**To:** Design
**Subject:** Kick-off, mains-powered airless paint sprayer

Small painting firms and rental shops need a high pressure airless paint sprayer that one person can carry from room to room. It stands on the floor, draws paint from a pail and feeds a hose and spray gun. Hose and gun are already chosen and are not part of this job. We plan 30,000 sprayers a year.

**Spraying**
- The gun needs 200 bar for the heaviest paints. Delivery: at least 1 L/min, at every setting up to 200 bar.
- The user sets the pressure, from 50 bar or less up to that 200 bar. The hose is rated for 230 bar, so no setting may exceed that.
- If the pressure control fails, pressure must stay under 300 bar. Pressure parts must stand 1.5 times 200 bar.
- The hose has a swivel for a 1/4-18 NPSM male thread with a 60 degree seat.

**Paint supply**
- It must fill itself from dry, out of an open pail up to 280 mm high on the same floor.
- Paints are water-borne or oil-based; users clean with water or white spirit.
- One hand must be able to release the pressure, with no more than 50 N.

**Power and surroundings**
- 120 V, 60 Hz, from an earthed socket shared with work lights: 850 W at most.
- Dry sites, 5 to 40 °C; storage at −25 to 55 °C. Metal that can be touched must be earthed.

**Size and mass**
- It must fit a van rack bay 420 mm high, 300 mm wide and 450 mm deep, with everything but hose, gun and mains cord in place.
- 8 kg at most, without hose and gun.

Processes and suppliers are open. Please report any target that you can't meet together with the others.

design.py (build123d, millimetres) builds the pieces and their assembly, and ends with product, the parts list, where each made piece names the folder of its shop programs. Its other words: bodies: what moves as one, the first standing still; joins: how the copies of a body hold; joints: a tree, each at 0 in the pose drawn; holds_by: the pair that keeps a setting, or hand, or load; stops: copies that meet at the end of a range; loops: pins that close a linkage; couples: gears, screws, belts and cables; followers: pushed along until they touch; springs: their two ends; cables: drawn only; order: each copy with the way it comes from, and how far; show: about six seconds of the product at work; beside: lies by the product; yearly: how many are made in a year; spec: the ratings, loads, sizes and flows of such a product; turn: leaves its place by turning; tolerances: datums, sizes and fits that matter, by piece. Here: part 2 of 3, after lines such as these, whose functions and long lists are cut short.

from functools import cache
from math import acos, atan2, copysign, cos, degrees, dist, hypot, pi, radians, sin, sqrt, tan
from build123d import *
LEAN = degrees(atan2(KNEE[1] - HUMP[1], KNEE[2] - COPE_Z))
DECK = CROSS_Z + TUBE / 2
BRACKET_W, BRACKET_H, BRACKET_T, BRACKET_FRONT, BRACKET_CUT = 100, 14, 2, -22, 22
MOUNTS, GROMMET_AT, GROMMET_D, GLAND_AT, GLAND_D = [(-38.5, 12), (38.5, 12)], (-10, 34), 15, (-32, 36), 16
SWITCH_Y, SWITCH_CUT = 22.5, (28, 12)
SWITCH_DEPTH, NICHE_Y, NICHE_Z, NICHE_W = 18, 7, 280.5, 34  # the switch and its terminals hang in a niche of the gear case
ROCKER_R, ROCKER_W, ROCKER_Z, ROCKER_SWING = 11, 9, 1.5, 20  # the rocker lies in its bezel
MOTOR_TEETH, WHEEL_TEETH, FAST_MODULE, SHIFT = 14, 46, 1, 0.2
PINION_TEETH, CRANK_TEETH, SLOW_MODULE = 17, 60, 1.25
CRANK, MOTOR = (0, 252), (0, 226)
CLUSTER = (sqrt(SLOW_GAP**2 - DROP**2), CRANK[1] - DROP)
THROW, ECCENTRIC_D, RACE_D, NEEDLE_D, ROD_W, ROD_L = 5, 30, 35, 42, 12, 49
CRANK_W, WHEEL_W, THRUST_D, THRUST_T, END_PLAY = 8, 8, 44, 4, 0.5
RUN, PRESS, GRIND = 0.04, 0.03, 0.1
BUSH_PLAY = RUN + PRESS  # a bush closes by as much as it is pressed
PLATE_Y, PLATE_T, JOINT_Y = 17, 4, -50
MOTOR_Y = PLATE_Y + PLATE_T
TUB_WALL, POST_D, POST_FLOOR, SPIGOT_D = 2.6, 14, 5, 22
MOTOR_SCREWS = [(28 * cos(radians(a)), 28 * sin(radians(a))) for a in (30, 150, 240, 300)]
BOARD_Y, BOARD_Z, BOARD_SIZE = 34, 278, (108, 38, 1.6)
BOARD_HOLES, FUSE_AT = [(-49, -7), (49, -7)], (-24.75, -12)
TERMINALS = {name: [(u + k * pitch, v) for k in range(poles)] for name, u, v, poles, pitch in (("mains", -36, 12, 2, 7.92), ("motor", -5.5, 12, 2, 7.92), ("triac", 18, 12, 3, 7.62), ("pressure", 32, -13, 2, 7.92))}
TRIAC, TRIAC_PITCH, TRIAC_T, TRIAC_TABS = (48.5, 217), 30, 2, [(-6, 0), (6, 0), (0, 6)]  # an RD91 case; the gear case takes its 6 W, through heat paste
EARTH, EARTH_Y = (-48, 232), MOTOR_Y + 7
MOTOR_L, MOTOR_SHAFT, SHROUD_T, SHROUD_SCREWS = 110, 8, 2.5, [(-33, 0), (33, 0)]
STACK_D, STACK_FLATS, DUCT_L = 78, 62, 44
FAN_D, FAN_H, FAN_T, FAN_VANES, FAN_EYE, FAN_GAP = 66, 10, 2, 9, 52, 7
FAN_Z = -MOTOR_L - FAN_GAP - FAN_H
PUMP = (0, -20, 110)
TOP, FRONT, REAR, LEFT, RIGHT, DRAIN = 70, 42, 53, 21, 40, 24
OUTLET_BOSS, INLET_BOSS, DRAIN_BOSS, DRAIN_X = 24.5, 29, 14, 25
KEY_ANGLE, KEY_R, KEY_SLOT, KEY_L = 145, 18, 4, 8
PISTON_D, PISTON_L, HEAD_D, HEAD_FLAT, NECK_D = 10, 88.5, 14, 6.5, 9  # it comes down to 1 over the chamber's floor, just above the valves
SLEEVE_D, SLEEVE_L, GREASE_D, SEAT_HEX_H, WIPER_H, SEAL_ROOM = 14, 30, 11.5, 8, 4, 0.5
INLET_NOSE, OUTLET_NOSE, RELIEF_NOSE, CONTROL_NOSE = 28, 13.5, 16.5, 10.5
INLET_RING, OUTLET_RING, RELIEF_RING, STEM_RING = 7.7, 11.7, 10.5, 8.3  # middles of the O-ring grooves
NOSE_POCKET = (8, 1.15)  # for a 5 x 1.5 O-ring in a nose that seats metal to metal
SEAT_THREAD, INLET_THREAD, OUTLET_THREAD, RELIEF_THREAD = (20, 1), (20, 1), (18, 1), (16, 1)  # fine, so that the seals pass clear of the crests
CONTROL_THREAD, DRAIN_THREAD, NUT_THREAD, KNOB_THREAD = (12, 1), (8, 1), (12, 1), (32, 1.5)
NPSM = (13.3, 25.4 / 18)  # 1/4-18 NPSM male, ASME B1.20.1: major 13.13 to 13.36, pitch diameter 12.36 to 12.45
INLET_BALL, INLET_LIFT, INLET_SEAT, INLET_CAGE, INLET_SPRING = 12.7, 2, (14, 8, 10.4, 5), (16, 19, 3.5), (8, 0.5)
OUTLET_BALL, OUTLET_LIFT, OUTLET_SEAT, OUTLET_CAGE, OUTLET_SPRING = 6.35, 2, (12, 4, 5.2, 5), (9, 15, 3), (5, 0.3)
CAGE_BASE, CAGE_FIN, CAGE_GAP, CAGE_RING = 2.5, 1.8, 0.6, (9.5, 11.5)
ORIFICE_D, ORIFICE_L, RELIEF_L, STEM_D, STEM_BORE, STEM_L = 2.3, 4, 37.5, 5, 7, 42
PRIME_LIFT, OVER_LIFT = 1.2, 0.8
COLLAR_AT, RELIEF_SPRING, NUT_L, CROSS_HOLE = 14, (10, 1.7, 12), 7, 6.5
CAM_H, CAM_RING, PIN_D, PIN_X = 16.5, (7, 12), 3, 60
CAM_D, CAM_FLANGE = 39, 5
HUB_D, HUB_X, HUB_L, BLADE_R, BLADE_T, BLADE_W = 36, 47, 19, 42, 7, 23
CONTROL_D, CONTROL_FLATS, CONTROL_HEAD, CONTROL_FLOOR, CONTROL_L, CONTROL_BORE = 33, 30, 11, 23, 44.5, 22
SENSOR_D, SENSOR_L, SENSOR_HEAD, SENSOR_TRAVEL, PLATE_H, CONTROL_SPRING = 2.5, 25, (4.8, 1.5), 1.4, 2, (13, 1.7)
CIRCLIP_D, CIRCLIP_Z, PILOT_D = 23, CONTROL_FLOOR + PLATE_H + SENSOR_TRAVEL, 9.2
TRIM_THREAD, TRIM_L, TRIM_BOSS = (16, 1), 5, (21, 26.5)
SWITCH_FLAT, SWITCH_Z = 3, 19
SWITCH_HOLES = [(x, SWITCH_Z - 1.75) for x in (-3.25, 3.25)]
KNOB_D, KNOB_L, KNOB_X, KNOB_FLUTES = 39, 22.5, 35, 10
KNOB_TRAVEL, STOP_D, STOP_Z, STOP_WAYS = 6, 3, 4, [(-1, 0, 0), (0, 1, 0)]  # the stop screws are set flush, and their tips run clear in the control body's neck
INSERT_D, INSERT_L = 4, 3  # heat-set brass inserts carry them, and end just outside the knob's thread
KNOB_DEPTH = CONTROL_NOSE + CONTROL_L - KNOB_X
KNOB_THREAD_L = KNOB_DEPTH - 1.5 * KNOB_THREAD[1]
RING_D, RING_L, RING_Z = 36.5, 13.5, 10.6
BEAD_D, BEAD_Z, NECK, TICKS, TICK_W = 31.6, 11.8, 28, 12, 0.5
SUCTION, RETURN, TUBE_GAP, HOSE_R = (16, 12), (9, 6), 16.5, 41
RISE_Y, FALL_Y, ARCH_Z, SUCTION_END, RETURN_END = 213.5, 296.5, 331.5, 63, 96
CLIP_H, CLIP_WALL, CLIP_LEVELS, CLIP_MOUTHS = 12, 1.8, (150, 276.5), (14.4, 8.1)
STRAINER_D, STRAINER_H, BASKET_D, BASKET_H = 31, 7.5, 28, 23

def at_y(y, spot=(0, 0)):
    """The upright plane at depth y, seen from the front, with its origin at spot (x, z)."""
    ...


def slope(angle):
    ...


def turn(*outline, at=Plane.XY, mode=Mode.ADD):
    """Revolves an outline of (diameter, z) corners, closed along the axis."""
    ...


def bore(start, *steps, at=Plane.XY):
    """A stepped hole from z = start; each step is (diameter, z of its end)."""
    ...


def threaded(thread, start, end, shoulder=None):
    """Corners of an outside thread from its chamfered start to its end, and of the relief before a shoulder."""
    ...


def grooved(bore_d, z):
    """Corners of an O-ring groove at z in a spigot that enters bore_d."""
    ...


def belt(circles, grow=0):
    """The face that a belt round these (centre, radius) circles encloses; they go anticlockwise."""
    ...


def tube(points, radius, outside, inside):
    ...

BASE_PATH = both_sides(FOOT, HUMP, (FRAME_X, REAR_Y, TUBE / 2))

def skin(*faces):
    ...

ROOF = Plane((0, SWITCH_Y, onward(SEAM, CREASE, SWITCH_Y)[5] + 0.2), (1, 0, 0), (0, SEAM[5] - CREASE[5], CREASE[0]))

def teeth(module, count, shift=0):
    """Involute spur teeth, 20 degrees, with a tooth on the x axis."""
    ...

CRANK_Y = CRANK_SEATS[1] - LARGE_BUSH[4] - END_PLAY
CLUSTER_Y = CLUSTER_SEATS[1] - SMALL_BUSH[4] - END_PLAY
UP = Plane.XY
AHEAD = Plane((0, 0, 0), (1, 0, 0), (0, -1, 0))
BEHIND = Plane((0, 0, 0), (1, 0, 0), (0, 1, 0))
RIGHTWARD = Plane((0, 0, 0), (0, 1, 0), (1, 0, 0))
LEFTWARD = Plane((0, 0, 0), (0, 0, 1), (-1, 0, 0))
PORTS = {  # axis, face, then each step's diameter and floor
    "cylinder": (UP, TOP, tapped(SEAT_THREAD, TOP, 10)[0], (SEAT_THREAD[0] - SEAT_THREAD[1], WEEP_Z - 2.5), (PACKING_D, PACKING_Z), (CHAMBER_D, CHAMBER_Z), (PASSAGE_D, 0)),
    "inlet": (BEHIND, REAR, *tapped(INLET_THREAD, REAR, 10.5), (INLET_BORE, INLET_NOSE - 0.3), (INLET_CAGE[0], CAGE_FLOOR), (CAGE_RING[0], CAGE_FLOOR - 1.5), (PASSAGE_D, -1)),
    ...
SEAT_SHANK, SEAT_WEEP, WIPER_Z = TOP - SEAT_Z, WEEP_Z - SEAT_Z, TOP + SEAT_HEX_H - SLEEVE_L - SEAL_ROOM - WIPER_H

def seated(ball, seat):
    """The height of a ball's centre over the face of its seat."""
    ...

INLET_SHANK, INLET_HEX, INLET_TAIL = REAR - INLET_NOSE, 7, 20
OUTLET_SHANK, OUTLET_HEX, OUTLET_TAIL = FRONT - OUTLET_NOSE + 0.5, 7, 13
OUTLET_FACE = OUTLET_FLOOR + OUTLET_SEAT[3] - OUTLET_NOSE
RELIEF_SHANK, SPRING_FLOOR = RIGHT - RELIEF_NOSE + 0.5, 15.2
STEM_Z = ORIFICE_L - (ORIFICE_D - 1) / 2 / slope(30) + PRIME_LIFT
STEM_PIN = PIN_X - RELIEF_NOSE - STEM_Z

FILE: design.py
def make_relief_stem():
    """z = 0 is the tip of its 60 degree cone."""
    land, shoulder = STEM_BORE - 0.1, COLLAR_AT + 1 + RELIEF_SPRING[2] - OVER_LIFT
    with BuildPart() as part:
        turn((1, 0), (4, 1.5 / slope(30)), (4, 5.3), (land - 0.6, 5.3), (land, 5.6), *grooved(STEM_BORE, STEM_RING), (land, COLLAR_AT - 0.5), (10.5, COLLAR_AT - 0.5), (10.5, COLLAR_AT + 1),
             (STEM_D + 1, COLLAR_AT + 1), (STEM_D + 1, shoulder), (STEM_D, shoulder), (STEM_D, STEM_L - 0.4), (STEM_D - 0.8, STEM_L))
        with Locations(Plane.YZ), Locations((0, STEM_PIN)):
            Cylinder(PIN_D / 2, 20, mode=Mode.SUBTRACT)
    return part.part

NUT_Z = STEM_Z + COLLAR_AT + 1 + RELIEF_SPRING[2]


def make_spring_nut():
    with BuildPart() as part:
        turn(*threaded(NUT_THREAD, 0, NUT_L - 1.7), (NUT_THREAD[0] - 1.4, NUT_L - 1))
        Hole((STEM_D + 0.1) / 2)
        with Locations((0, 0, NUT_L - 1)):
            Box(20, 2, 3, mode=Mode.SUBTRACT)
    return part.part


def cam_room():
    with BuildPart() as room:
        turn((CAM_D - 4, 0), (CAM_D - 4.2, CAM_FLANGE - 2))
        turn((25.4, 0), (25.6, CAM_FLANGE - 2), mode=Mode.SUBTRACT)
        turn((19.4, 0), (19, CAM_H - 2))
        with PolarLocations(KEY_R, 1, KEY_ANGLE):
            Cylinder(KEY_SLOT / 2 + 0.5, 2 * CAM_FLANGE, mode=Mode.SUBTRACT)
    return room.part


def make_lever_seat():
    """Two ramps lift the lever's pin over a crest into its rest, and are too steep for it to hang on; two posts stop it. With the valve shut the pin stands 0.8 clear."""
    rest = PIN_X - PIN_D / 2 - RIGHT
    ramp = [(-42, CAM_H), (-30, CAM_H + 1.2), (-18, rest + 0.4), (-8, rest), (14, rest)]
    with BuildPart() as part:
        turn((CAM_D, 0), (CAM_D - 0.2, CAM_FLANGE), (25.6, CAM_FLANGE), (25.2, CAM_H))
        for half in (0, 180):
            add(skin(*[Rot(0, 0, half + angle) * (Plane.XZ * Face(Wire.make_polygon([(CAM_RING[0], CAM_H - 1), (CAM_RING[1], CAM_H - 1), (CAM_RING[1], z), (CAM_RING[0], z)]))) for angle, z in ramp]))
        with BuildSketch(Plane.XY.offset(CAM_H)):
            with PolarLocations(0, 2):
                Polygon((PIN_D / 2, PIN_D / 2), (20, PIN_D / 2), (PIN_D / 2, 20), align=None)
            Circle(CAM_RING[1], mode=Mode.INTERSECT)
            Circle(CAM_RING[0] + 1, mode=Mode.SUBTRACT)
        extrude(amount=rest - CAM_H + PIN_D - 0.5)
        add(cam_room(), mode=Mode.SUBTRACT)
        Hole((STEM_D + 1) / 2)
        with PolarLocations(KEY_R, 1, KEY_ANGLE):
            Cone(KEY_SLOT / 2 - 0.2, KEY_SLOT / 2 - 0.1, KEY_L - 1, align=(Align.CENTER, Align.CENTER, Align.MAX))
        with PolarLocations(KEY_R, 1, KEY_ANGLE):
            Cone(KEY_SLOT / 2 - 0.1, KEY_SLOT / 2 - 0.25, CAM_FLANGE, align=(Align.CENTER, Align.CENTER, Align.MIN))
    return part.part


def lever_room():
    with BuildPart() as room:
        turn((HUB_D - 5, 0), (HUB_D - 5.5, HUB_L - 3))
        with BuildSketch(Plane.XY.offset(HUB_L - 3)):
            with PolarLocations(16.5, 2):
                Rectangle(7, 6.5)
        extrude(amount=-8, taper=1, mode=Mode.SUBTRACT)
        with BuildSketch():
            with Locations((0, -(HUB_D / 2 + BLADE_R - 1) / 2)):
                RectangleRounded(BLADE_T - 4, BLADE_R - HUB_D / 2 - 4, 1)
        extrude(amount=BLADE_W - 4, taper=0.6)
    return room.part


@cache
def lever_moulding():
    with BuildPart() as part:
        turn((HUB_D, 0), (HUB_D - 0.6, HUB_L))
        fillet(part.edges().sort_by(Axis.Z)[-1], 3)
        with BuildPart() as blade:
            with BuildSketch(Plane.YZ):
                Polygon((1, 0), (-BLADE_R, 0), (-BLADE_R + 0.4, BLADE_W - 2), (-BLADE_R + 2.5, BLADE_W), (-HUB_D / 2 - 3, BLADE_W), (-HUB_D / 2 + 3, HUB_L + 2), (0.6, HUB_L + 1.5), align=None)
            extrude(amount=BLADE_T, both=True)
            with BuildSketch(Plane.XZ):
                Polygon((-BLADE_T / 2, 0), (BLADE_T / 2, 0), (BLADE_T / 2 - 0.4, BLADE_W), (0.4 - BLADE_T / 2, BLADE_W), align=None)
            extrude(amount=BLADE_R, both=True, mode=Mode.INTERSECT)
        add(lever_room(), mode=Mode.SUBTRACT)
    return part.part


def make_prime_lever():
    with BuildPart() as part:
        add(lever_moulding())
        bore(HUB_D / 2, (PIN_D, -HUB_D / 2), at=Plane.YZ.shift_origin((0, 0, PIN_X - HUB_X)))
    return part.part


# ---- Pressure control: 207 bar puts 102 N on the 2.5 mm pin, and the switch opens after 0.9 of its travel. The knob sets 35 to 207 bar in four turns.

BARREL = KNOB_X - CONTROL_NOSE - 0.5
STOP_END = KNOB_X - CONTROL_NOSE + STOP_Z + KNOB_TRAVEL + STOP_D / 2
TURN_MARKS = [KNOB_X - CONTROL_NOSE + k * KNOB_THREAD[1] for k in (1, 2, 3, 4)]  # the knob's skirt uncovers one ring at each turn


def make_control_body():
    with BuildPart() as part:
        turn((10.6, 0), *threaded(CONTROL_THREAD, 3.5, CONTROL_HEAD - 2, CONTROL_HEAD), (BEAD_D - 0.2, CONTROL_HEAD), (BEAD_D - 0.2, BEAD_Z), (CONTROL_D, BEAD_Z), (CONTROL_D, BARREL - 0.5), (CONTROL_D - 1, BARREL),
             (NECK, BARREL), (NECK, STOP_END), (KNOB_THREAD[0], STOP_END), (KNOB_THREAD[0], CONTROL_L - 3.75), (29.5, CONTROL_L - 2.5), (29.5, CONTROL_L - 0.5), (28.5, CONTROL_L))
        for z in TURN_MARKS:
            add(Pos(0, 0, z - TICK_W) * ring(NECK + 1, NECK - TICK_W, TICK_W), mode=Mode.SUBTRACT)
        bore(CONTROL_L, (CONTROL_BORE, CONTROL_FLOOR), (SENSOR_D + 0.03, NOSE_POCKET[1] + 2), (5, NOSE_POCKET[1]), (NOSE_POCKET[0], 0))
        bore(CIRCLIP_Z - 0.1, (CIRCLIP_D, CIRCLIP_Z + 1))  # DIN 472 22x1
        with Locations((0, SWITCH_FLAT, CONTROL_HEAD + 1.5)):
            Box(40, 20, BARREL - CONTROL_HEAD - 1, align=(Align.CENTER, Align.MIN, Align.MIN), mode=Mode.SUBTRACT)
        with GridLocations(CONTROL_FLATS + 4, 0, 2, 1):
            Box(4, CONTROL_D, 2 * BARREL + 2, mode=Mode.SUBTRACT)
        for spot in SWITCH_HOLES:
            bore(0, (2, 5), (1.6, 6), at=at_y(SWITCH_FLAT, spot))
    return part.part


def make_spring_plate():
    with BuildPart() as part:
        turn((CONTROL_BORE - 1.1, 0), (CONTROL_BORE - 0.5, 0.3), (CONTROL_BORE - 0.5, PLATE_H), (PILOT_D, PLATE_H), (PILOT_D, 7.5), (PILOT_D - 1, 8))
        bore(0, (5, SENSOR_HEAD[1]))
    return part.part


def make_trim_screw():
    """The spring's seat in the knob. The maker sets the highest cut-off with it: a turn is 29 bar."""
    with BuildPart() as part:
        turn((PILOT_D - 1, -2), (PILOT_D, -1.5), (PILOT_D, 0), *threaded(TRIM_THREAD, 0, TRIM_L - 0.7), (TRIM_THREAD[0] - 1.4, TRIM_L))
        with Locations((0, 0, TRIM_L)):
            Box(20, 2, 3, mode=Mode.SUBTRACT)
    return part.part


def make_sensor_pin():
    """z = 0 is the underside of its head."""
    with BuildPart() as part:
        turn((SENSOR_D - 0.6, -SENSOR_L), (SENSOR_D, 0.8 - SENSOR_L), (SENSOR_D, 0), (SENSOR_HEAD[0], 0), SENSOR_HEAD)
    return part.part


@cache
def knob_moulding():
    with BuildPart() as part:
        turn((KNOB_D, 0), (KNOB_D - 0.8, KNOB_L))
        fillet(part.edges().sort_by(Axis.Z)[-1], 2)
        with BuildSketch(Plane.XY.offset(8)):
            with PolarLocations(KNOB_D / 2 + 1.2, KNOB_FLUTES):
                RectangleRounded(6, 5, 1.5)
        extrude(amount=KNOB_L, taper=-1, mode=Mode.SUBTRACT)
        with BuildSketch(), Locations((KNOB_D / 2, 0)):  # the pointer
            Rectangle(1.2, 2 * TICK_W)
        extrude(amount=10, taper=-1, mode=Mode.SUBTRACT)
        turn((TRIM_BOSS[0] + 0.2, KNOB_L), TRIM_BOSS)
        turn((30.4, 0), (30, KNOB_DEPTH), (14.6, KNOB_DEPTH), (14.4, TRIM_BOSS[1]), mode=Mode.SUBTRACT)
    return part.part


def make_pressure_knob():
    with BuildPart() as part:
        add(knob_moulding())
        bore(0, (KNOB_THREAD[0], KNOB_THREAD_L), (30.5, KNOB_DEPTH), (TRIM_THREAD[0], TRIM_BOSS[1]))
        for way in STOP_WAYS:
            bore(0, (INSERT_D, KNOB_D), at=Plane((0, 0, STOP_Z), z_dir=way))
    return part.part


def lead_notch():
    """The microswitch's cable is gripped here."""
    with BuildPart() as gap:
        with BuildSketch():
            with Locations((0, RING_D / 2)):
                Rectangle(5, 10)
        extrude(amount=7.5, taper=2)
    return gap.part

def make_switch_cover():
    """A bead in its mouth snaps behind the control body's head."""
    bead = BEAD_Z - RING_Z - 0.1
    with BuildPart() as part:
        turn((RING_D + 2, 0), (RING_D + 1.9, 2.5), (RING_D + 0.2, 3), (RING_D, 8), (RING_D - 0.6, 8.5), (RING_D - 0.7, RING_L))
        turn((CONTROL_D, 0), (BEAD_D, 0.8), (BEAD_D, bead), (CONTROL_D + 0.2, bead), (CONTROL_D + 0.5, RING_L), mode=Mode.SUBTRACT)
        add(lead_notch(), mode=Mode.SUBTRACT)
        with BuildSketch(Plane.XY.offset(9.5)), PolarLocations(RING_D / 2, TICKS):  # the dial for the knob's pointer
            Rectangle(1.1, 2 * TICK_W)
        extrude(amount=RING_L, taper=-0.6, mode=Mode.SUBTRACT)
    return part.part


# ---- Tubes


def hose_path(x, end):
    return [(x, RISE_Y, PUMP[2]), (x, RISE_Y, ARCH_Z), (x, FALL_Y, ARCH_Z), (x, FALL_Y, end)]


SUCTION_Y, RETURN_Y = PUMP[1] + REAR + INLET_HEX + 1, PUMP[1] + DRAIN + 6


def make_suction_tube():
    return tube([(0, SUCTION_Y, PUMP[2]), *hose_path(0, SUCTION_END)], HOSE_R, *SUCTION)


def make_return_tube():
    return tube([(DRAIN_X, RETURN_Y, PUMP[2]), (DRAIN_X, 40, PUMP[2]), (TUBE_GAP, 90, PUMP[2]), *hose_path(TUBE_GAP, RETURN_END)], HOSE_R, *RETURN)


def make_tube_clip():
    with BuildPart() as part:
        with BuildSketch():
            with Locations((TUBE_GAP / 2, 0)):
                Rectangle(TUBE_GAP, CLIP_WALL)
            for x, d, way, mouth in zip((0, TUBE_GAP), (SUCTION[0], RETURN[0]), (-1, 1), CLIP_MOUTHS):
                with Locations((x, 0)):
                    Circle(d / 2 + CLIP_WALL)
                    Circle(d / 2 - 0.2, mode=Mode.SUBTRACT)
                with Locations((x + way * d / 2, 0)):
                    Rectangle(d, mouth, mode=Mode.SUBTRACT)
        extrude(amount=CLIP_H / 2, both=True, taper=0.7)
    return part.part


def make_strainer_body():
    """z = 0 is the shoulder on which the suction tube ends."""
    with BuildPart() as part:
        turn((STRAINER_D, -STRAINER_H), (STRAINER_D - 0.2, -3), (SUCTION[0] + 2, 0), (SUCTION[1] + 0.5, 0), (SUCTION[1] + 0.2, 15), (SUCTION[1] - 0.6, 17))
        turn((BASKET_D + 0.1, -STRAINER_H), (BASKET_D + 0.1, -6.1), (BASKET_D + 0.9, -5.7), (BASKET_D + 0.9, -4.5), (BASKET_D - 1, -4.5), (9, -1.5), (8.6, 17), mode=Mode.SUBTRACT)
    return part.part


# ---- Circuit board


def make_circuit_board():
    with BuildPart() as part:
        with BuildSketch():
            RectangleRounded(*BOARD_SIZE[:2], 3)
            with Locations(*BOARD_HOLES):
                Circle(3.2 / 2, mode=Mode.SUBTRACT)
            with Locations(FUSE_AT):
                Circle(2.7 / 2, mode=Mode.SUBTRACT)
        extrude(amount=BOARD_SIZE[2])
    return part.part


# ---- Springs and bought parts


def ring(outside, inside, length):
    with BuildPart() as part:
        turn((outside, 0), (outside, length))
        Hole(inside / 2) if inside else None
    return part.part


def coil(outside, wire, length):
    return ring(outside, outside - 2 * wire, length)


def spring_start(ball, seat, spring):
    """Where a spring's end coil meets its ball, over the face of the seat."""
    return seated(ball, seat) + sqrt((ball / 2) ** 2 - (spring[0] / 2 - spring[1]) ** 2)


INLET_COIL = (spring_start(INLET_BALL, INLET_SEAT, INLET_SPRING), INLET_CAGE[1] - CAGE_BASE)
OUTLET_COIL = (spring_start(OUTLET_BALL, OUTLET_SEAT, OUTLET_SPRING), OUTLET_CAGE[1] - CAGE_BASE)
CONTROL_COIL = (CONTROL_FLOOR + PLATE_H, CONTROL_L + 1)


def make_inlet_spring():
    return coil(*INLET_SPRING, INLET_COIL[1] - INLET_COIL[0])


def make_outlet_spring():
    return coil(*OUTLET_SPRING, OUTLET_COIL[1] - OUTLET_COIL[0])


def make_relief_spring():
    return coil(*RELIEF_SPRING)


def make_control_spring():
    return coil(*CONTROL_SPRING, CONTROL_COIL[1] - CONTROL_COIL[0])


def o_ring(inside, cord):
    return Torus((inside + cord) / 2, cord / 2)


def socket_screw(d, length, head, key):
    with BuildPart() as part:
        turn((d - 1.2, -length), (d, 0.6 - length), (d, 0), (head, 0), (head, 0.9 * d), (head - 0.2 * d, d))
        with BuildSketch(Plane.XY.offset(d)):
            RegularPolygon(key / 2, 6, major_radius=False)
        extrude(amount=-0.55 * d, mode=Mode.SUBTRACT)
    return part.part


def set_screw(d, length):
    with BuildPart() as part:
        turn((0.77 * d, -length), (d, 0.12 * d - length), (d, 0))
        with BuildSketch():
            RegularPolygon(d / 4, 6, major_radius=False)
        extrude(amount=-0.65 * d, mode=Mode.SUBTRACT)
    return part.part


def make_knob_insert():
    with BuildPart() as part:
        turn((INSERT_D, -INSERT_L), (INSERT_D, 0))
        Hole(STOP_D / 2)
    return part.part


def pan_screw(d, length, head, height, point=0):
    with BuildPart() as part:
        turn((1 if point else 0.77 * d, -length), (d, (point or 0.12 * d) - length), (d, 0), (head, 0), (head, 0.5 * height), (0.65 * head, height))
        with Locations((0, 0, height)), PolarLocations(0, 2, 0, 180):
            Box(0.55 * head, 0.2 * d, height, mode=Mode.SUBTRACT)
    return part.part


def hose_clamp(d, width):
    """A worm-drive clamp, drawn tight on a hose of diameter d."""
    with BuildPart() as part:
        Cylinder(d / 2 + 0.5, width)
        with Locations((d / 2 + 2.5, 0)):
            Box(5, 0.45 * d + 2, width - 1)
            with Locations((0.3, -3)):
                Cylinder(2.2, 0.45 * d + 4, rotation=(90, 0, 0))
        Hole(d / 2 - 0.15)
    return part.part


def make_mesh_basket():
    with BuildPart() as part:
        for wall, mode in ((0, Mode.ADD), (0.4, Mode.SUBTRACT)):
            with BuildSketch(Plane.XZ):
                with BuildLine():
                    side = Polyline((0, wall - BASKET_H), (0, 3), (BASKET_D / 2 - wall, 3), (BASKET_D / 2 - wall, 0), (11 - wall, 6.5 - BASKET_H))
                    RadiusArc(side @ 1, side @ 0, 12.5 - wall)
                make_face()
            revolve(axis=Axis.Z, mode=mode)
        add(Pos(0, 0, 1.8) * ring(BASKET_D + 0.8, BASKET_D - 0.4, 1.2))
    return part.part


def make_motor():
    """Its origin is the middle of the mounting face. The cooling air passes between the poles, along the armature."""
    with BuildPart() as part:
        turn((52, 6 - MOTOR_L), (52, -78), (60, -74), (STACK_D, -74), (STACK_D, -30), (60, -30), (56, -10), (68, -10), (68, 0), (SPIGOT_D - RUN, 0), (SPIGOT_D - RUN, PLATE_T))
        with Locations((0, 0, -52)):
            with GridLocations(0, STACK_FLATS + 30, 1, 2):
                Box(80, 30, 50, mode=Mode.SUBTRACT)
            with GridLocations(54, 0, 2, 1):
                Box(12, 28, 64, mode=Mode.SUBTRACT)
        with Locations((0, 0, 4 - MOTOR_L)):
            Box(76, 16, 8)
        with Locations((-31, 0, -90), (31, 0, -90)):
            Box(14, 14, 12)
        bore(PLATE_T, (MOTOR_SHAFT + RUN, -MOTOR_L))
        for spot in MOTOR_SCREWS:
            bore(0, (5, -12), at=Plane((*spot, 0)))
        for spot in SHROUD_SCREWS:
            bore(-MOTOR_L, (4, 8 - MOTOR_L), at=Plane((*spot, 0)))
    return part.part


def make_rotor():
    pinion = MOTOR_Y - CLUSTER_Y - 1
    with BuildPart() as part:
        turn((MOTOR_SHAFT, FAN_Z), (MOTOR_SHAFT, -MOTOR_L - 3), (11, -MOTOR_L - 3), (11, -MOTOR_L - 0.2), (MOTOR_SHAFT, -MOTOR_L - 0.2), (MOTOR_SHAFT, PLATE_T + 0.2), (11, PLATE_T + 0.2), (11, pinion))
        with Locations((MOTOR_SHAFT - 1, 0, FAN_Z)):
            Box(MOTOR_SHAFT, MOTOR_SHAFT, 2 * FAN_H + 2, mode=Mode.SUBTRACT)
        bore(FAN_Z, (4, FAN_Z + 9))
        extrude(Pos(0, 0, pinion) * teeth(FAST_MODULE, MOTOR_TEETH, SHIFT), WHEEL_W + 1.5, (0, 0, 1))
    return part.part


def make_power_switch():
    w, d = SWITCH_CUT
    with BuildPart() as part:
        with BuildSketch():
            RectangleRounded(w + 7, d + 7, 3.5)
        extrude(amount=6.5, taper=15)
        fillet(part.edges().group_by(Axis.Z)[-1], 1.5)
        Box(w - 0.2, d - 1.2, SWITCH_DEPTH, align=(Align.CENTER, Align.CENTER, Align.MAX))
        with Locations((-5, 0, -SWITCH_DEPTH - 2.5), (5, 0, -SWITCH_DEPTH - 2.5)):
            Box(5, d - 2, 5)
        with BuildSketch(Plane.XZ):
            Polygon((-w / 2 - 0.5, -3.3), (-w / 2 + 1, -9), (w / 2 - 1, -9), (w / 2 + 0.5, -3.3), align=None)
        extrude(amount=3, both=True)
        with Locations((0, 0, ROCKER_Z + 2)):
            Box(2 * ROCKER_R + 0.4, ROCKER_W + 0.1, 12, mode=Mode.SUBTRACT)
    return part.part


def make_rocker():
    """Its origin is its pivot."""
    with BuildPart() as part:
        with BuildSketch(Plane.XZ):
            Polygon((-ROCKER_R, -1), (ROCKER_R, -1), (ROCKER_R, 4.5), (0, 3), (-ROCKER_R, 4.5), align=None)
            Circle(ROCKER_R, mode=Mode.INTERSECT)
        extrude(amount=ROCKER_W / 2, both=True)
    return part.part


def make_microswitch():
    with BuildPart() as part:
        with Locations((0, SWITCH_FLAT + 2.9, SWITCH_Z)):
            Box(12.8, 5.8, 6.5)
            with Locations((-5, 0, -4.25), (5, 0, -4.25)):
                Cylinder(0.8, 2)
            with Locations((0, 0, 1.75)):
                Box(1.3, 3, 3.5, mode=Mode.SUBTRACT)
        for spot in SWITCH_HOLES:
            bore(0, (2.1, -6), at=at_y(SWITCH_FLAT, spot))
    return part.part


def make_circlip():
    """DIN 472 22x1, as it sits in its groove."""
    with BuildPart() as part:
        with BuildSketch():
            Circle(CIRCLIP_D / 2)
            Circle(CIRCLIP_D / 2 - 2.5, mode=Mode.SUBTRACT)
            with Locations((0, 9.2)):
                Rectangle(10, 3.8)
                Rectangle(2, 6, mode=Mode.SUBTRACT)
                with GridLocations(6, 0, 2, 1):
                    Circle(1, mode=Mode.SUBTRACT)
            Circle(CIRCLIP_D / 2, mode=Mode.INTERSECT)
        extrude(amount=1)
    return part.part


def make_gland():
    with BuildPart() as part:
        turn((GLAND_D, -8), (GLAND_D, 0), (15.2, 0), (15.2, 5.5), (21.2, 5.5), (21.2, 19), (15.2, 25))
        with BuildSketch():
            RegularPolygon(19 / 2, 6, major_radius=False)
        extrude(amount=3.5)
        Hole(7 / 2)
    return part.part


def make_gland_nut():
    with BuildPart() as part:
        with BuildSketch():
            RegularPolygon(20 / 2, 6, major_radius=False)
            Circle(GLAND_D / 2, mode=Mode.SUBTRACT)
        extrude(amount=4)
    return part.part


def make_grommet():
    """Its halves close on the cable, and pinch it as they snap into a hole that the plug passes."""
    with BuildPart() as part:
        turn((GROMMET_D - 1.5, -BRACKET_T - 5), (GROMMET_D + 1, -BRACKET_T), (GROMMET_D, -BRACKET_T), (GROMMET_D, 0), (GROMMET_D + 3, 0), (GROMMET_D + 3, 2.5))
        Hole(5 / 2)
    return part.part


def make_triac():
    with BuildPart() as part:
        extrude(belt([((0, -TRIAC_PITCH / 2), 5), ((0, 0), 13), ((0, TRIAC_PITCH / 2), 5), ((0, 0), 13)]), TRIAC_T, (0, 0, 1))
        turn((21, TRIAC_T), (21, 12))
        with Locations(*[(x, y, 17) for x, y in TRIAC_TABS]):
            Box(0.8, 6.3, 10)
        with GridLocations(0, TRIAC_PITCH, 1, 2):
            Hole(4.3 / 2)
    return part.part


def make_ring_terminal():
    with BuildPart() as part:
        extrude(belt([((0, 0), 4), ((0, -11), 2)]), 0.8, (0, 0, 1))
        Hole(4.3 / 2)
    return part.part


def make_plug():
    with BuildPart() as part:
        Box(28, 24, 20, align=(Align.MAX, Align.CENTER, Align.CENTER))
        fillet(part.edges(), 4)
        turn((14, 0), (10, 16), at=Plane.YZ)
        with Locations((-36, -6.35, -3), (-36, 6.35, -3)):
            Box(17, 1.5, 6.3)
        with Locations((-38, 0, 6)):
            Cylinder(2.4, 21, rotation=(0, 90, 0))
    return part.part


# ---- Places


def meshed(spot, count, driver, driver_count, driver_angle):
    """The angle at which a wheel at spot meshes with its neighbour."""
    toward = degrees(atan2(spot[1] - driver[1], spot[0] - driver[0]))
    return toward + 180 - (0.5 - (toward - driver_angle) * driver_count / 360) * 360 / count


def port(plane, z=0):
    return Pos(PUMP) * plane.offset(z).location


def facing(y, spot, back=False):
    return at_y(y, spot).location * Rot(0, 180 * back, 0)


def point(place, x=0, y=0, z=0):
    return list((place * Pos(x, y, z)).position)


CLUSTER_ANGLE = meshed(CLUSTER, PINION_TEETH, CRANK, CRANK_TEETH, 0)
MOTOR_ANGLE = meshed(MOTOR, MOTOR_TEETH, CLUSTER, WHEEL_TEETH, CLUSTER_ANGLE)
BIG_END, SMALL_END = (0, PUMP[1], CRANK[1] - THROW), (0, PUMP[1], CRANK[1] - THROW - ROD_L)
inlet, outlet = port(BEHIND, INLET_NOSE), port(AHEAD, OUTLET_NOSE)
inlet_valve, outlet_valve = inlet * Rot(0, 180, 0), outlet * Pos(0, 0, OUTLET_FACE)
relief, control, knob = port(RIGHTWARD, RELIEF_NOSE), port(LEFTWARD, CONTROL_NOSE), port(LEFTWARD, KNOB_X)  # a screwed-in body ends at any angle; each is drawn square
motor, board, triac = facing(MOTOR_Y, MOTOR), facing(BOARD_Y, (0, BOARD_Z), True), facing(MOTOR_Y, TRIAC, True)
rotor = motor * Rot(0, 0, MOTOR_ANGLE)
knob_stops = [knob * Plane((0, 0, STOP_Z), z_dir=way).offset(KNOB_D / 2 - 0.2).location for way in STOP_WAYS]
plug = Pos(-185, 200, 10) * Rot(0, 0, -50)  # the mains cord and its plug
feet = [Plane(BASE_PATH[k], z_dir=Vector(BASE_PATH[n]) - Vector(BASE_PATH[k])).location for k, n in ((0, 1), (-1, -2))]


def made(material, finish, **more):
    return {"material": material, "finish": finish, **more}


def thread(size, start, end, male=True):
    ends = [[0, 0, z] if isinstance(z, (int, float)) else list(z) for z in (start, end)]
    return {"male": male, "d": size[0], "pitch": size[1], "from": ends[0], "to": ends[1]}


def port_thread(name, size):
    plane, face, *steps = PORTS[name]
    return thread(size, plane.offset(face).origin, plane.offset(next(z for d, z in steps if d == size[0])).origin, False)


def close_fit(z, *sizes):
    return {"general": "ISO 2768-mK", "features": [{"at": [d / 2, 0, z], "size": size} for d, size in sizes]}


def copies(name, count):
    return [f"{name}-{k + 1}" for k in range(count)]


def put(names, way=None, travel=40, **more):
    names = [names] if isinstance(names, str) else names
    return {"put": [n if n[0] == "@" or n[-1].isdigit() else n + "-1" for n in names], **({"from": list(way), "travel": travel} if way else {}), **more}


def group(name, *steps):
    return {"group": name, "steps": list(steps)}


def wire(colour, *route, d=2):
    return {"d": d, "finish": f"{colour} plastic", "through": [["frame", list(at), list(way)] for at, way in route]}


def pad(name, pole):
    """The wire's end at one pole of a terminal on the board."""
    return point(board, *TERMINALS[name][pole], BOARD_SIZE[2] + 3)


X, Y, Z, LEFT_X, FRONT_WAY, DOWN = (1, 0, 0), (0, 1, 0), (0, 0, 1), (-1, 0, 0), (0, -1, 0), (0, 0, -1)
STAINLESS, HARD, NYLON, TUBING = "stainless steel 303", "stainless steel 420", "PA6-GF30", "mild steel S235"
MADE = {
    "Base tube": made(TUBING, "dark grey paint"),
    "Handle loop": made(TUBING, "dark grey paint"),
    "Cross tube": made(TUBING, "dark grey paint"),
    "Bracket": made("structural steel S355", "dark grey paint"),
    "Foot cap": made("TPE", "black rubber"),
    "Cover": made("aluminium A380", "light grey paint"),
    "Motor housing": made("ABS V0", "light grey plastic"),
    "Fan shroud": made("PA6-GF30 V0", "black plastic"),
    "Fan": made(NYLON, "black plastic"),
    "Gear case": made("aluminium A380", "aluminium"),
    "Cluster gear": made("sintered steel", "steel"),
    "Crank gear": made("sintered steel", "steel"),
    "Connecting rod": made("sintered steel", "steel"),
    "Ball socket": made("phosphor bronze", "bronze"),
    "Pump body": made("aluminium 6061-T6", "aluminium", threads=[port_thread(*p) for p in zip(PORTS, (SEAT_THREAD, INLET_THREAD, OUTLET_THREAD, RELIEF_THREAD, CONTROL_THREAD, DRAIN_THREAD))]),
    "Piston": made(HARD, "stainless steel"),
    "Plunger seat": made(STAINLESS, "stainless steel", threads=[thread(SEAT_THREAD, SEAT_SHANK - 10, SEAT_SHANK - 2)]),
    "Guide sleeve": made("phosphor bronze", "bronze"),
    "Inlet fitting": made(STAINLESS, "stainless steel", threads=[thread(INLET_THREAD, INLET_SHANK - 10.5, INLET_SHANK - 2)]),
    "Inlet seat": made(HARD, "stainless steel"),
    "Inlet cage": made("acetal (POM)", "white plastic"),
    "Inlet spring": made("stainless steel 304", "stainless steel"),
    "Outlet fitting": made(STAINLESS, "stainless steel", threads=[thread(OUTLET_THREAD, OUTLET_SHANK - 10, OUTLET_SHANK - 2), thread(NPSM, OUTLET_SHANK + OUTLET_HEX + 2.5, OUTLET_SHANK + OUTLET_HEX + OUTLET_TAIL)]),
    "Outlet seat": made(HARD, "stainless steel"),
    "Outlet cage": made("acetal (POM)", "white plastic"),
    "Outlet spring": made("stainless steel 304", "stainless steel"),
    "Return barb": made(STAINLESS, "stainless steel", threads=[thread(DRAIN_THREAD, -7.5, -2.5)]),
    "Relief body": made(STAINLESS, "stainless steel", threads=[thread(RELIEF_THREAD, RELIEF_SHANK - 8.5, RELIEF_SHANK - 2), thread(NUT_THREAD, RELIEF_L, RELIEF_L - NUT_L - 2, False)]),
    "Relief seat": made(HARD, "stainless steel"),
    "Relief stem": made(HARD, "stainless steel"),
    "Relief spring": made("spring steel", "steel"),
    "Spring nut": made("brass C360", "brass", threads=[thread(NUT_THREAD, 0, NUT_L - 1)]),
    "Lever seat": made(NYLON, "black plastic"),
    "Prime lever": made(NYLON, "black plastic"),
    "Control body": made("aluminium 6061-T6", "aluminium", threads=[thread(CONTROL_THREAD, 3.5, CONTROL_HEAD - 2), thread(KNOB_THREAD, STOP_END, CONTROL_L - 2.75)]),
    "Sensor pin": made(HARD, "stainless steel"),
    "Spring plate": made("brass C360", "brass"),
    "Control spring": made("spring steel", "steel"),
    "Trim screw": made("brass C360", "brass", threads=[thread(TRIM_THREAD, 0, TRIM_L)]),
    "Switch cover": made("PP V0", "black plastic"),

    "Pressure knob": made(NYLON, "black plastic", threads=[thread(KNOB_THREAD, 0, KNOB_THREAD_L, False), thread(TRIM_THREAD, KNOB_DEPTH, TRIM_BOSS[1], False)]),
    "Tube clip": made("PP", "black plastic"),
    "Strainer body": made("PP", "black plastic"),
    "Circuit board": made("FR4", "green plastic"),
}
MOTOR_NAME = "universal motor 120 V 750 W 19700 rpm with pinion, brush chokes, X2 capacitor and thermal cutout"
SWITCH_NAME, MICRO_NAME = "splash-proof rocker switch with insulated flag terminals 125 V 16 A", "sealed long-stroke subminiature microswitch with moulded-on leads 125 V 3 A"
STANDARD = {
    "Cover screw, thread lock": "ISO4762 M5x14", "Motor screw, thread lock": "ISO4762 M5x14", "Pump screw, thread lock": "ISO4762 M6x45", "Frame bolt, thread lock": "ISO4762 M6x16", "Washer": "ISO7089 M6",
    "Shroud screw, thread lock": "ISO7045 M4x8", "Earth screw": "ISO7045 M4x8", "Triac screw, thread lock": "ISO7045 M4x8", "Fan screw, thread lock": "ISO7045 M4x8", "Board screw, thread lock": "ISO7045 M3x8", "Switch screw, thread lock": "ISO7045 M2x10", "Housing screw": "TAPPING 4.8x30",
    "Dowel": "ISO2338 5x12", "Stop screw, thread lock": "ISO4026 M3x5", "Knob insert": "INSERT M3x3",
}
O_RINGS = {"Inlet O-ring": "15x1.8", "Outlet O-ring": "13x1.8", "Relief O-ring": "11x1.8", "Stem O-ring": "4x1.8", "Seat O-ring": "6x1.5", "Barb O-ring": "6.5x1.5", "Sensor O-ring": "2.5x1.5", "Nose O-ring": "5x1.5"}  # 90 Shore A
UNITS = {
    "Motor": dict(bought=MOTOR_NAME, material="steel", finish="steel", grams=2100, threads=[thread((5, 0.8), (*s, 0), (*s, -12), False) for s in MOTOR_SCREWS] + [thread((4, 0.7), (*s, -MOTOR_L), (*s, 8 - MOTOR_L), False) for s in SHROUD_SCREWS]),
    "Rotor": dict(bought=MOTOR_NAME, material="steel", finish="steel", threads=[thread((4, 0.7), FAN_Z, FAN_Z + 9, False)]),
    "Cluster shaft": dict(bought="hardened dowel pin ISO 8734 8x45, ground to h6", material="bearing steel 100Cr6", finish="steel"),
    "Crank shaft": dict(bought="hardened dowel pin ISO 8734 12x75, ground to h6", material="bearing steel 100Cr6", finish="steel"),
    "Large bush": dict(bought="oil-filled sintered bronze flanged bush 12x17x25, bore F7 as fitted", material="sintered bronze", finish="bronze"),
    "Small bush": dict(bought="oil-filled sintered bronze flanged bush 8x12x12, bore F7 as fitted", material="sintered bronze", finish="bronze"),
    "Lever pin": dict(bought="slotted spring pin ISO 8752 3x32", material=HARD, finish="stainless steel"),
    "Circlip": dict(bought="internal circlip DIN 472 22x1", material="spring steel", finish="blackened steel", flexible=True),
    "Thrust washer": dict(bought="large washer ISO 7094 M12", material="steel", finish="steel"),
    "Needle bearing": dict(bought="drawn cup needle bearing HK3512", material="bearing steel 100Cr6", finish="steel", grams=27),
    "Inner ring": dict(bought="hardened inner ring for needle bearings LR 30x35x12.5", material="bearing steel 100Cr6", finish="steel"),
    "Packing": dict(bought="paint pump packing 10x18x6, UHMWPE lips on an FKM energiser, 400 bar, 2 m/s", material="rubber FKM", finish="white plastic"),
    "Wiper": dict(bought="rod wiper 10x14x4, UHMWPE lip on an FKM energiser", material="rubber FKM", finish="white plastic"),
    "Felt ring": dict(bought="felt ring DIN 5419 25x37x5", material="felt", finish="light grey felt"),
    "Inlet ball": dict(bought="BALL 12.7", material=HARD, finish="stainless steel"),
    "Outlet ball": dict(bought="BALL 6.35", material=HARD, finish="stainless steel"),
    "Suction tube": dict(bought="soft polyethylene solvent hose 12x16", material="LDPE", finish="white plastic", flexible=True, tube=SUCTION[0]),
    "Return tube": dict(bought="soft polyethylene solvent hose 6x9", material="LDPE", finish="white plastic", flexible=True, tube=RETURN[0]),
    "Large clamp": dict(bought="worm-drive hose clamp 12-20", material="stainless steel 304", finish="stainless steel"),
    "Small clamp": dict(bought="worm-drive hose clamp 7-11", material="stainless steel 304", finish="stainless steel"),
    "Mesh basket": dict(bought="stainless wire mesh strainer basket 28 mm, 30 mesh", material="stainless steel 304", finish="stainless steel", grams=3),
    "Power switch": dict(bought=SWITCH_NAME, material="PA6", finish="black plastic"),
    "Rocker": dict(bought=SWITCH_NAME, material="PA6", finish="black plastic"),
    "Microswitch": dict(bought=MICRO_NAME, material="PBT-GF30", finish="black plastic"),
    "Microswitch button": dict(bought=MICRO_NAME, material="PBT-GF30", finish="white plastic"),
    "Triac": dict(bought="insulated triac BTA25-600B with push-on tabs, 600 V 25 A, 250 A surge", material="PBT-GF30", finish="black plastic", grams=20),
    "Cord gland": dict(bought="GLAND M16", finish="black plastic"),
    "Gland nut": dict(bought="cable gland locknut M16x1.5", material="PA6", finish="black plastic", threads=[thread((16, 1.5), 0, 4, False)]),
    "Grommet": dict(bought="split strain relief bushing for a 5 mm cable and a 15 mm hole", material="PA6", finish="black plastic"),
    "Earth terminal": dict(bought="ring terminal M4", material="copper", finish="tin"),
    "Earth washer": dict(bought="serrated lock washer DIN 6798 M4", material="spring steel", finish="zinc steel"),
    "Bonding washer": dict(bought="serrated lock washer DIN 6798 M6", material="spring steel", finish="zinc steel"),  # with the frame bolts, these earth the stand
    "Plug": dict(bought="earthed mains plug NEMA 5-15P 125 V 15 A", material="PVC", finish="black plastic"),
}
CORD_END = (*GLAND_AT, DECK + 25)
SHEATH = [(point(board, *(Vector(TERMINALS["pressure"][0]) + Vector(4, 0, 12))), Y), ((-46, 72, 240), DOWN), ((-42, 52, 200), (0.4, -0.5, -1)),  # the pressure switch's lead, in bends of over 3 diameters
          *[((*GROMMET_AT, DECK + z), DOWN) for z in (6, -6)], *[(point(control, 0, y, RING_Z + 5), FRONT_WAY) for y in (22, 14)]]
CYCLE = round(360 * WHEEL_TEETH / MOTOR_TEETH * CRANK_TEETH / PINION_TEETH)  # degrees of the motor in one stroke

product = {
    "name": "high pressure airless paint sprayer",
    "yearly": 30000,
    "pieces": {
        **{name: {"folder": name.lower().replace(" ", "_"), **words} for name, words in MADE.items()},
        **{name: {"bought": size} for name, size in STANDARD.items()},
        **{name: {"bought": f"ORING {size}", "material": "rubber FKM"} for name, size in O_RINGS.items()},
        **UNITS,
    },
    "tolerances": {  # turned faces of press and running fits
        "Guide sleeve": close_fit(SLEEVE_L / 4, (SLEEVE_D + PRESS, "js6"), (PISTON_D + BUSH_PLAY, "H7")),
        "Plunger seat": close_fit(SEAT_SHANK, (SLEEVE_D, "JS7")),
        "Inlet fitting": close_fit(INLET_SEAT[3] / 2, (INLET_SEAT[0], "JS7")),
    },
    "bodies": {
        "frame": ["Base tube-1"],  # with the valve shut, the lever seat can slide 0.8 on its key
        "rotor": ["Rotor-1", "Fan-1", "Fan screw, thread lock-1"],
        "cluster": ["Cluster gear-1", "Cluster shaft-1"],
        "crank": ["Crank gear-1", "Crank shaft-1", "Inner ring-1", "Thrust washer-1"],  # the washer is free to turn on the shaft
        "rod": ["Connecting rod-1", "Needle bearing-1", "Ball socket-1"],
        "piston": ["Piston-1"],
        "inlet ball": ["Inlet ball-1"],
        "outlet ball": ["Outlet ball-1"],
        "lever": ["Prime lever-1", "Lever pin-1", "Relief stem-1", "Stem O-ring-1"],
        "sensor": ["Spring plate-1", "Sensor pin-1"],
        "button": ["Microswitch button-1"],
        "knob": ["Pressure knob-1", "Trim screw-1", *copies("Knob insert", 2), *copies("Stop screw, thread lock", 2)],
        "rocker": ["Rocker-1"],
    },
    "joins": [
        *[[f"{a}-1", f"{b}-1", "weld"] for a, b in (("Handle loop", "Base tube"), ("Cross tube", "Handle loop"), ("Bracket", "Cross tube"))],  # MIG
        *[[cap, "Base tube-1", "press"] for cap in copies("Foot cap", 2)],
        *[[f"{size} bush-{k}", half, "press"] for size in ("Large", "Small") for k, half in ((1, "Gear case-1"), (2, "Cover-1"))],
        *[[pin, "Cover-1", "press"] for pin in copies("Dowel", 2)],
        *[[insert, "Pressure knob-1", "press"] for insert in copies("Knob insert", 2)],  # pressed in hot
        *[[f"{a}-1", f"{b}-1", "press"] for a, b in (
            ("Cluster shaft", "Cluster gear"), ("Crank shaft", "Crank gear"), ("Inner ring", "Crank gear"), ("Needle bearing", "Connecting rod"), ("Guide sleeve", "Plunger seat"),
            ("Inlet seat", "Inlet fitting"), ("Felt ring", "Gear case"), ("Inlet cage", "Pump body"), ("Outlet cage", "Outlet fitting"), ("Lever pin", "Prime lever"), ("Lever pin", "Relief stem"),
            ("Suction tube", "Inlet fitting"), ("Return tube", "Return barb"), ("Strainer body", "Suction tube"))],
        *[[clip, hose, "snap"] for clip in copies("Tube clip", 4) for hose in ("Suction tube-1", "Return tube-1")],
        *[[clamp, "Suction tube-1", "clamp"] for clamp in copies("Large clamp", 2)],
        ["Small clamp-1", "Return tube-1", "clamp"],
        *[[f"{a}-1", f"{b}-1", "glue"] for a, b in (("Spring nut", "Relief body"), ("Trim screw", "Pressure knob"))],  # screwed in with thread lock
        ["Circlip-1", "Control body-1", "snap"],
        ["Switch cover-1", "Control body-1", "snap"],
        ["Power switch-1", "Motor housing-1", "snap"],
        ["Grommet-1", "Bracket-1", "snap"],
        ["Mesh basket-1", "Strainer body-1", "snap"],
    ],
    "joints": [
        {"name": "motor", "type": "hinge", "on": "frame", "moves": "rotor", "at": point(motor), "axis": Y},
        {"name": "cluster", "type": "hinge", "on": "frame", "moves": "cluster", "at": point(facing(CLUSTER_Y, CLUSTER)), "axis": Y},
        {"name": "crank", "type": "hinge", "on": "frame", "moves": "crank", "at": point(facing(CRANK_Y, CRANK)), "axis": Y},
        {"name": "big end", "type": "hinge", "on": "crank", "moves": "rod", "at": BIG_END, "axis": Y},
        {"name": "piston", "type": "slide", "on": "frame", "moves": "piston", "at": point(port(UP, TOP)), "axis": Z, "range": [0, 2 * THROW]},
        {"name": "inlet valve", "type": "slide", "on": "frame", "moves": "inlet ball", "at": point(inlet_valve), "axis": FRONT_WAY, "range": [0, INLET_LIFT], "holds_by": "load"},
        {"name": "outlet valve", "type": "slide", "on": "frame", "moves": "outlet ball", "at": point(outlet_valve), "axis": FRONT_WAY, "range": [0, OUTLET_LIFT], "holds_by": "load"},
        {"name": "prime", "type": "turn-slide", "on": "frame", "moves": "lever", "at": point(relief, z=STEM_Z + STEM_RING), "axis": X, "range": {"turn": [-90, 0], "slide": [-PRIME_LIFT, OVER_LIFT]}, "holds_by": ["Lever pin-1", "Lever seat-1"]},
        {"name": "sensor", "type": "slide", "on": "frame", "moves": "sensor", "at": point(control, z=CONTROL_HEAD), "axis": LEFT_X, "range": [0, SENSOR_TRAVEL], "holds_by": "load"},
        {"name": "cut-off", "type": "slide", "on": "frame", "moves": "button", "at": point(control, 0, SWITCH_FLAT + 2.9, CONTROL_FLOOR), "axis": LEFT_X, "range": [0, SENSOR_TRAVEL]},
        {"name": "pressure", "type": "screw", "on": "frame", "moves": "knob", "at": point(knob), "axis": LEFT_X, "pitch": KNOB_THREAD[1], "range": [0, 360 * KNOB_TRAVEL / KNOB_THREAD[1]], "holds_by": ["Pressure knob-1", "Control body-1"]},  # the spring loads the thread
        {"name": "power", "type": "hinge", "on": "frame", "moves": "rocker", "at": point(ROOF.location, z=ROCKER_Z), "axis": list(ROOF.y_dir), "range": [0, ROCKER_SWING], "holds_by": ["Rocker-1", "Power switch-1"]},
    ],
    "stops": [
        {"joint": "inlet valve", "at": 0, "between": ["Inlet ball-1", "Inlet seat-1"]},
        {"joint": "inlet valve", "at": INLET_LIFT, "between": ["Inlet ball-1", "Inlet cage-1"]},
        {"joint": "outlet valve", "at": 0, "between": ["Outlet ball-1", "Outlet seat-1"]},
        {"joint": "outlet valve", "at": OUTLET_LIFT, "between": ["Outlet ball-1", "Outlet cage-1"]},
        {"joint": "prime.turn", "at": 0, "between": ["Lever pin-1", "Lever seat-1"]},
        {"joint": "prime.turn", "at": -90, "between": ["Lever pin-1", "Lever seat-1"]},
        {"joint": "prime.slide", "at": OVER_LIFT, "between": ["Relief stem-1", "Spring nut-1"]},
        {"joint": "sensor", "at": 0, "between": ["Spring plate-1", "Control body-1"]},
        {"joint": "sensor", "at": SENSOR_TRAVEL, "between": ["Spring plate-1", "Circlip-1"]},
        {"joint": "pressure", "at": 0, "between": ["Pressure knob-1", "Control body-1"]},
        {"joint": "pressure", "at": 360 * KNOB_TRAVEL / KNOB_THREAD[1], "between": ["Stop screw, thread lock-1", "Control body-1"]},
    ],
    "loops": [{"between": ["rod", "piston"], "at": SMALL_END, "axis": Y}],
    "couples": [
        {"follows": "cluster", "drive": "motor", "ratio": -MOTOR_TEETH / WHEEL_TEETH, "between": ["Cluster gear-1", "Rotor-1"]},
        {"follows": "crank", "drive": "cluster", "ratio": -PINION_TEETH / CRANK_TEETH, "between": ["Crank gear-1", "Cluster gear-1"]},
    ],
    "followers": [
        {"joint": "prime.slide", "between": ["Lever pin-1", "Lever seat-1"], "toward": -1},
        {"joint": "cut-off", "between": ["Microswitch button-1", "Spring plate-1"], "toward": 1},
    ],
    "springs": [
        {"copy": "Inlet spring-1", "from": ["inlet ball", point(inlet_valve, z=INLET_COIL[0])], "to": ["frame", point(inlet_valve, z=INLET_COIL[1])]},
        {"copy": "Outlet spring-1", "from": ["outlet ball", point(outlet_valve, z=OUTLET_COIL[0])], "to": ["frame", point(outlet_valve, z=OUTLET_COIL[1])]},
        {"copy": "Relief spring-1", "from": ["lever", point(relief, z=NUT_Z - RELIEF_SPRING[2])], "to": ["frame", point(relief, z=NUT_Z)]},
        {"copy": "Control spring-1", "from": ["sensor", point(control, z=CONTROL_COIL[0])], "to": ["knob", point(control, z=CONTROL_COIL[1])]},
    ],
    "cables": [
        wire("black", (point(plug, 16), (0.6, -0.75, 0)), ((-90, 130, 45), (0.7, -0.4, 0.6)), ((*GLAND_AT, DECK - 30), Z), (CORD_END, Z), d=7),
        wire("black", (CORD_END, Z), ((-60, 30, 240), Z), ((-40, 28, 296), X), (point(ROOF.location, -5, 5, -SWITCH_DEPTH - 2.5), FRONT_WAY)),  # live
        wire("black", (point(ROOF.location, 5, 5, -SWITCH_DEPTH - 2.5), Y), ((20, 35, 301), Y), (pad("mains", 0), FRONT_WAY)),
        wire("white", (CORD_END, Z), ((25, 47, 185), X), ((58, 49, 245), Z), (pad("mains", 1), FRONT_WAY)),  # neutral
        wire("green", (CORD_END, Z), (point(facing(EARTH_Y, EARTH, True), 0, -12, 0.4), Z)),  # earth
        *[wire("red", (pad("motor", pole), Y), (point(motor, x, 26, -22), DOWN)) for pole, x in enumerate((10, -10))],
        *[wire(colour, (pad("triac", pole), Y), ((0, 64 + 3 * pole, 275), X), ((TRIAC[0], 58 + 3 * pole, 245), DOWN), (point(triac, *TRIAC_TABS[pole], 20), FRONT_WAY)) for pole, colour in enumerate(("red", "black", "grey"))],
        wire("black", *SHEATH, d=5),  # the sheath round the pressure switch's two cores
        *[wire("grey", (pad("pressure", pole), Y), *SHEATH, (point(control, x, SWITCH_FLAT + 2.9, SWITCH_Z - 4.25), FRONT_WAY), d=1.2) for pole, x in enumerate((-5, 5))],
    ],
    "order": [  # the gears and bearings are greased. An O-ring that is "opened" is stretched over its spigot
        put("Base tube"),
        group("loop", put("Handle loop"), put("Cross tube", (0, -sin(radians(LEAN)), -cos(radians(LEAN))), 110), put("Bracket", FRONT_WAY)),
        put("@loop", Z),
        *[put(cap, Plane(place).z_dir * -1, 60) for cap, place in zip(copies("Foot cap", 2), feet)],
        group("cartridge", put("Plunger seat"), put("Wiper", Z), put("Guide sleeve", Z)),
        group("inlet", put("Inlet fitting"), put("Inlet seat", FRONT_WAY), put("Inlet O-ring", in_place="opened")),
        group("outlet", put("Outlet fitting"), *[put(f"Outlet {n}", Y) for n in ("cage", "spring", "ball", "seat")], put("Seat O-ring", Y), put("Outlet O-ring", in_place="opened")),
        group("stem", put("Relief stem"), put("Stem O-ring", in_place="opened")),
        group("relief", put("Relief body"), put("Relief O-ring", in_place="opened"), put("Relief seat", LEFT_X), put("Nose O-ring-1", LEFT_X), *[put(n, X, 50) for n in ("@stem", "Relief spring", "Spring nut")]),
        group("control", put("Control body"), put("Sensor O-ring", X), put("Nose O-ring-2", X), put(["Microswitch", "Microswitch button"], Y), put(copies("Switch screw, thread lock", 2), Y), *[put(n, LEFT_X, 60) for n in ("Sensor pin", "Spring plate", "Circlip")]),
        group("knob", put("Pressure knob"), put("Knob insert-1", DOWN, 10), put("Knob insert-2", Y, 10)),
        group("barb", put("Return barb"), put("Barb O-ring", in_place="opened")),
        group("pump", put("Pump body"), *[put(n, Z, 90) for n in ("Packing", "@cartridge", "Piston", "Felt ring")], put("@barb", Y), *[put(n, Y, 60) for n in ("Inlet cage", "Inlet spring", "Inlet ball", "@inlet")], put("@outlet", FRONT_WAY),
              *[put(n, X) for n in ("@relief", "Lever seat", "Prime lever")], put("Lever pin", Y),  # the pin is driven in with the lever turned forward, off the ramps
              *[put(n, LEFT_X, 50) for n in ("@control", "Switch cover", "Control spring", "@knob")], put("Stop screw, thread lock-1", DOWN, 10), put("Stop screw, thread lock-2", Y, 10), put("Trim screw", LEFT_X, 15)),
        group("cluster", put("Cluster gear"), put("Cluster shaft", Y, 70)),
        group("crank", put("Crank gear"), put("Crank shaft", Y, 90), put("Inner ring", FRONT_WAY)),
        group("rod", put("Connecting rod"), put("Needle bearing", Y)),
        group("cover", put("Cover"), put(["Large bush-2", "Small bush-2", *copies("Dowel", 2)], Y, 60)),
        group("head", put("Gear case"), put(["Large bush-1", "Small bush-1"], FRONT_WAY, 70), put("Triac", Y), put(copies("Triac screw, thread lock", 2), Y), put(["Motor", "Rotor"], Y), put(copies("Motor screw, thread lock", 4), FRONT_WAY, 80),
              *[put(n, FRONT_WAY, 110) for n in ("@cluster", "@crank")], put("@pump", DOWN, 80), put(copies("Washer", 4), Y), put(copies("Pump screw, thread lock", 4), Y, 50),
              put("Ball socket", path=[[0, 0, 5], [0, -80, 0]]),  # its grease holds it on the piston's head until the rod's fork shuts it in
              *[put(n, FRONT_WAY, 80) for n in ("@rod", "Thrust washer", "@cover")], put(copies("Cover screw, thread lock", 4), Y, 90),
              put("Circuit board", Y), put(copies("Board screw, thread lock", 2), Y), *[put(f"Earth {n}", Y, 15) for n in ("terminal", "washer", "screw")], put("Fan shroud", Y, 70), put(copies("Shroud screw, thread lock", 2), Y), put("Fan", Y), put("Fan screw, thread lock", Y)),
        put("Cord gland", DOWN, 15),
        put("Gland nut", Z, 15),
        put("@head", FRONT_WAY, 250),
        put(copies("Bonding washer", 2), DOWN, 10),
        put(copies("Frame bolt, thread lock", 2), DOWN, 30),
        put("Grommet", path=[[0, 0, 10], [0, 200, 0]]),
        put("Motor housing", Y, 200),  # no wire is fast to it, and all lie ahead of the shroud
        put(copies("Housing screw", 4), FRONT_WAY, 70),
        put(["Power switch", "Rocker"], path=[list(ROOF.z_dir * (SWITCH_DEPTH + 5.5)), list(ROOF.y_dir * -80)]),  # under the handle; its two wires are drawn out through the cut-out and plugged on first
        group("strainer", put("Strainer body"), put("Mesh basket", DOWN)),
        group("tubes", put("Suction tube"), put("Large clamp-1", FRONT_WAY), put("Large clamp-2", DOWN), put("@strainer", DOWN), put(copies("Tube clip", 4), X, 20), put("Return tube", X, 20), put("Small clamp", FRONT_WAY)),
        put("@tubes", Y, 250),
        put("Plug", Z),  # its cord is clamped in the gland and wired before the housing goes on
    ],
    "beside": ["Plug-1"],
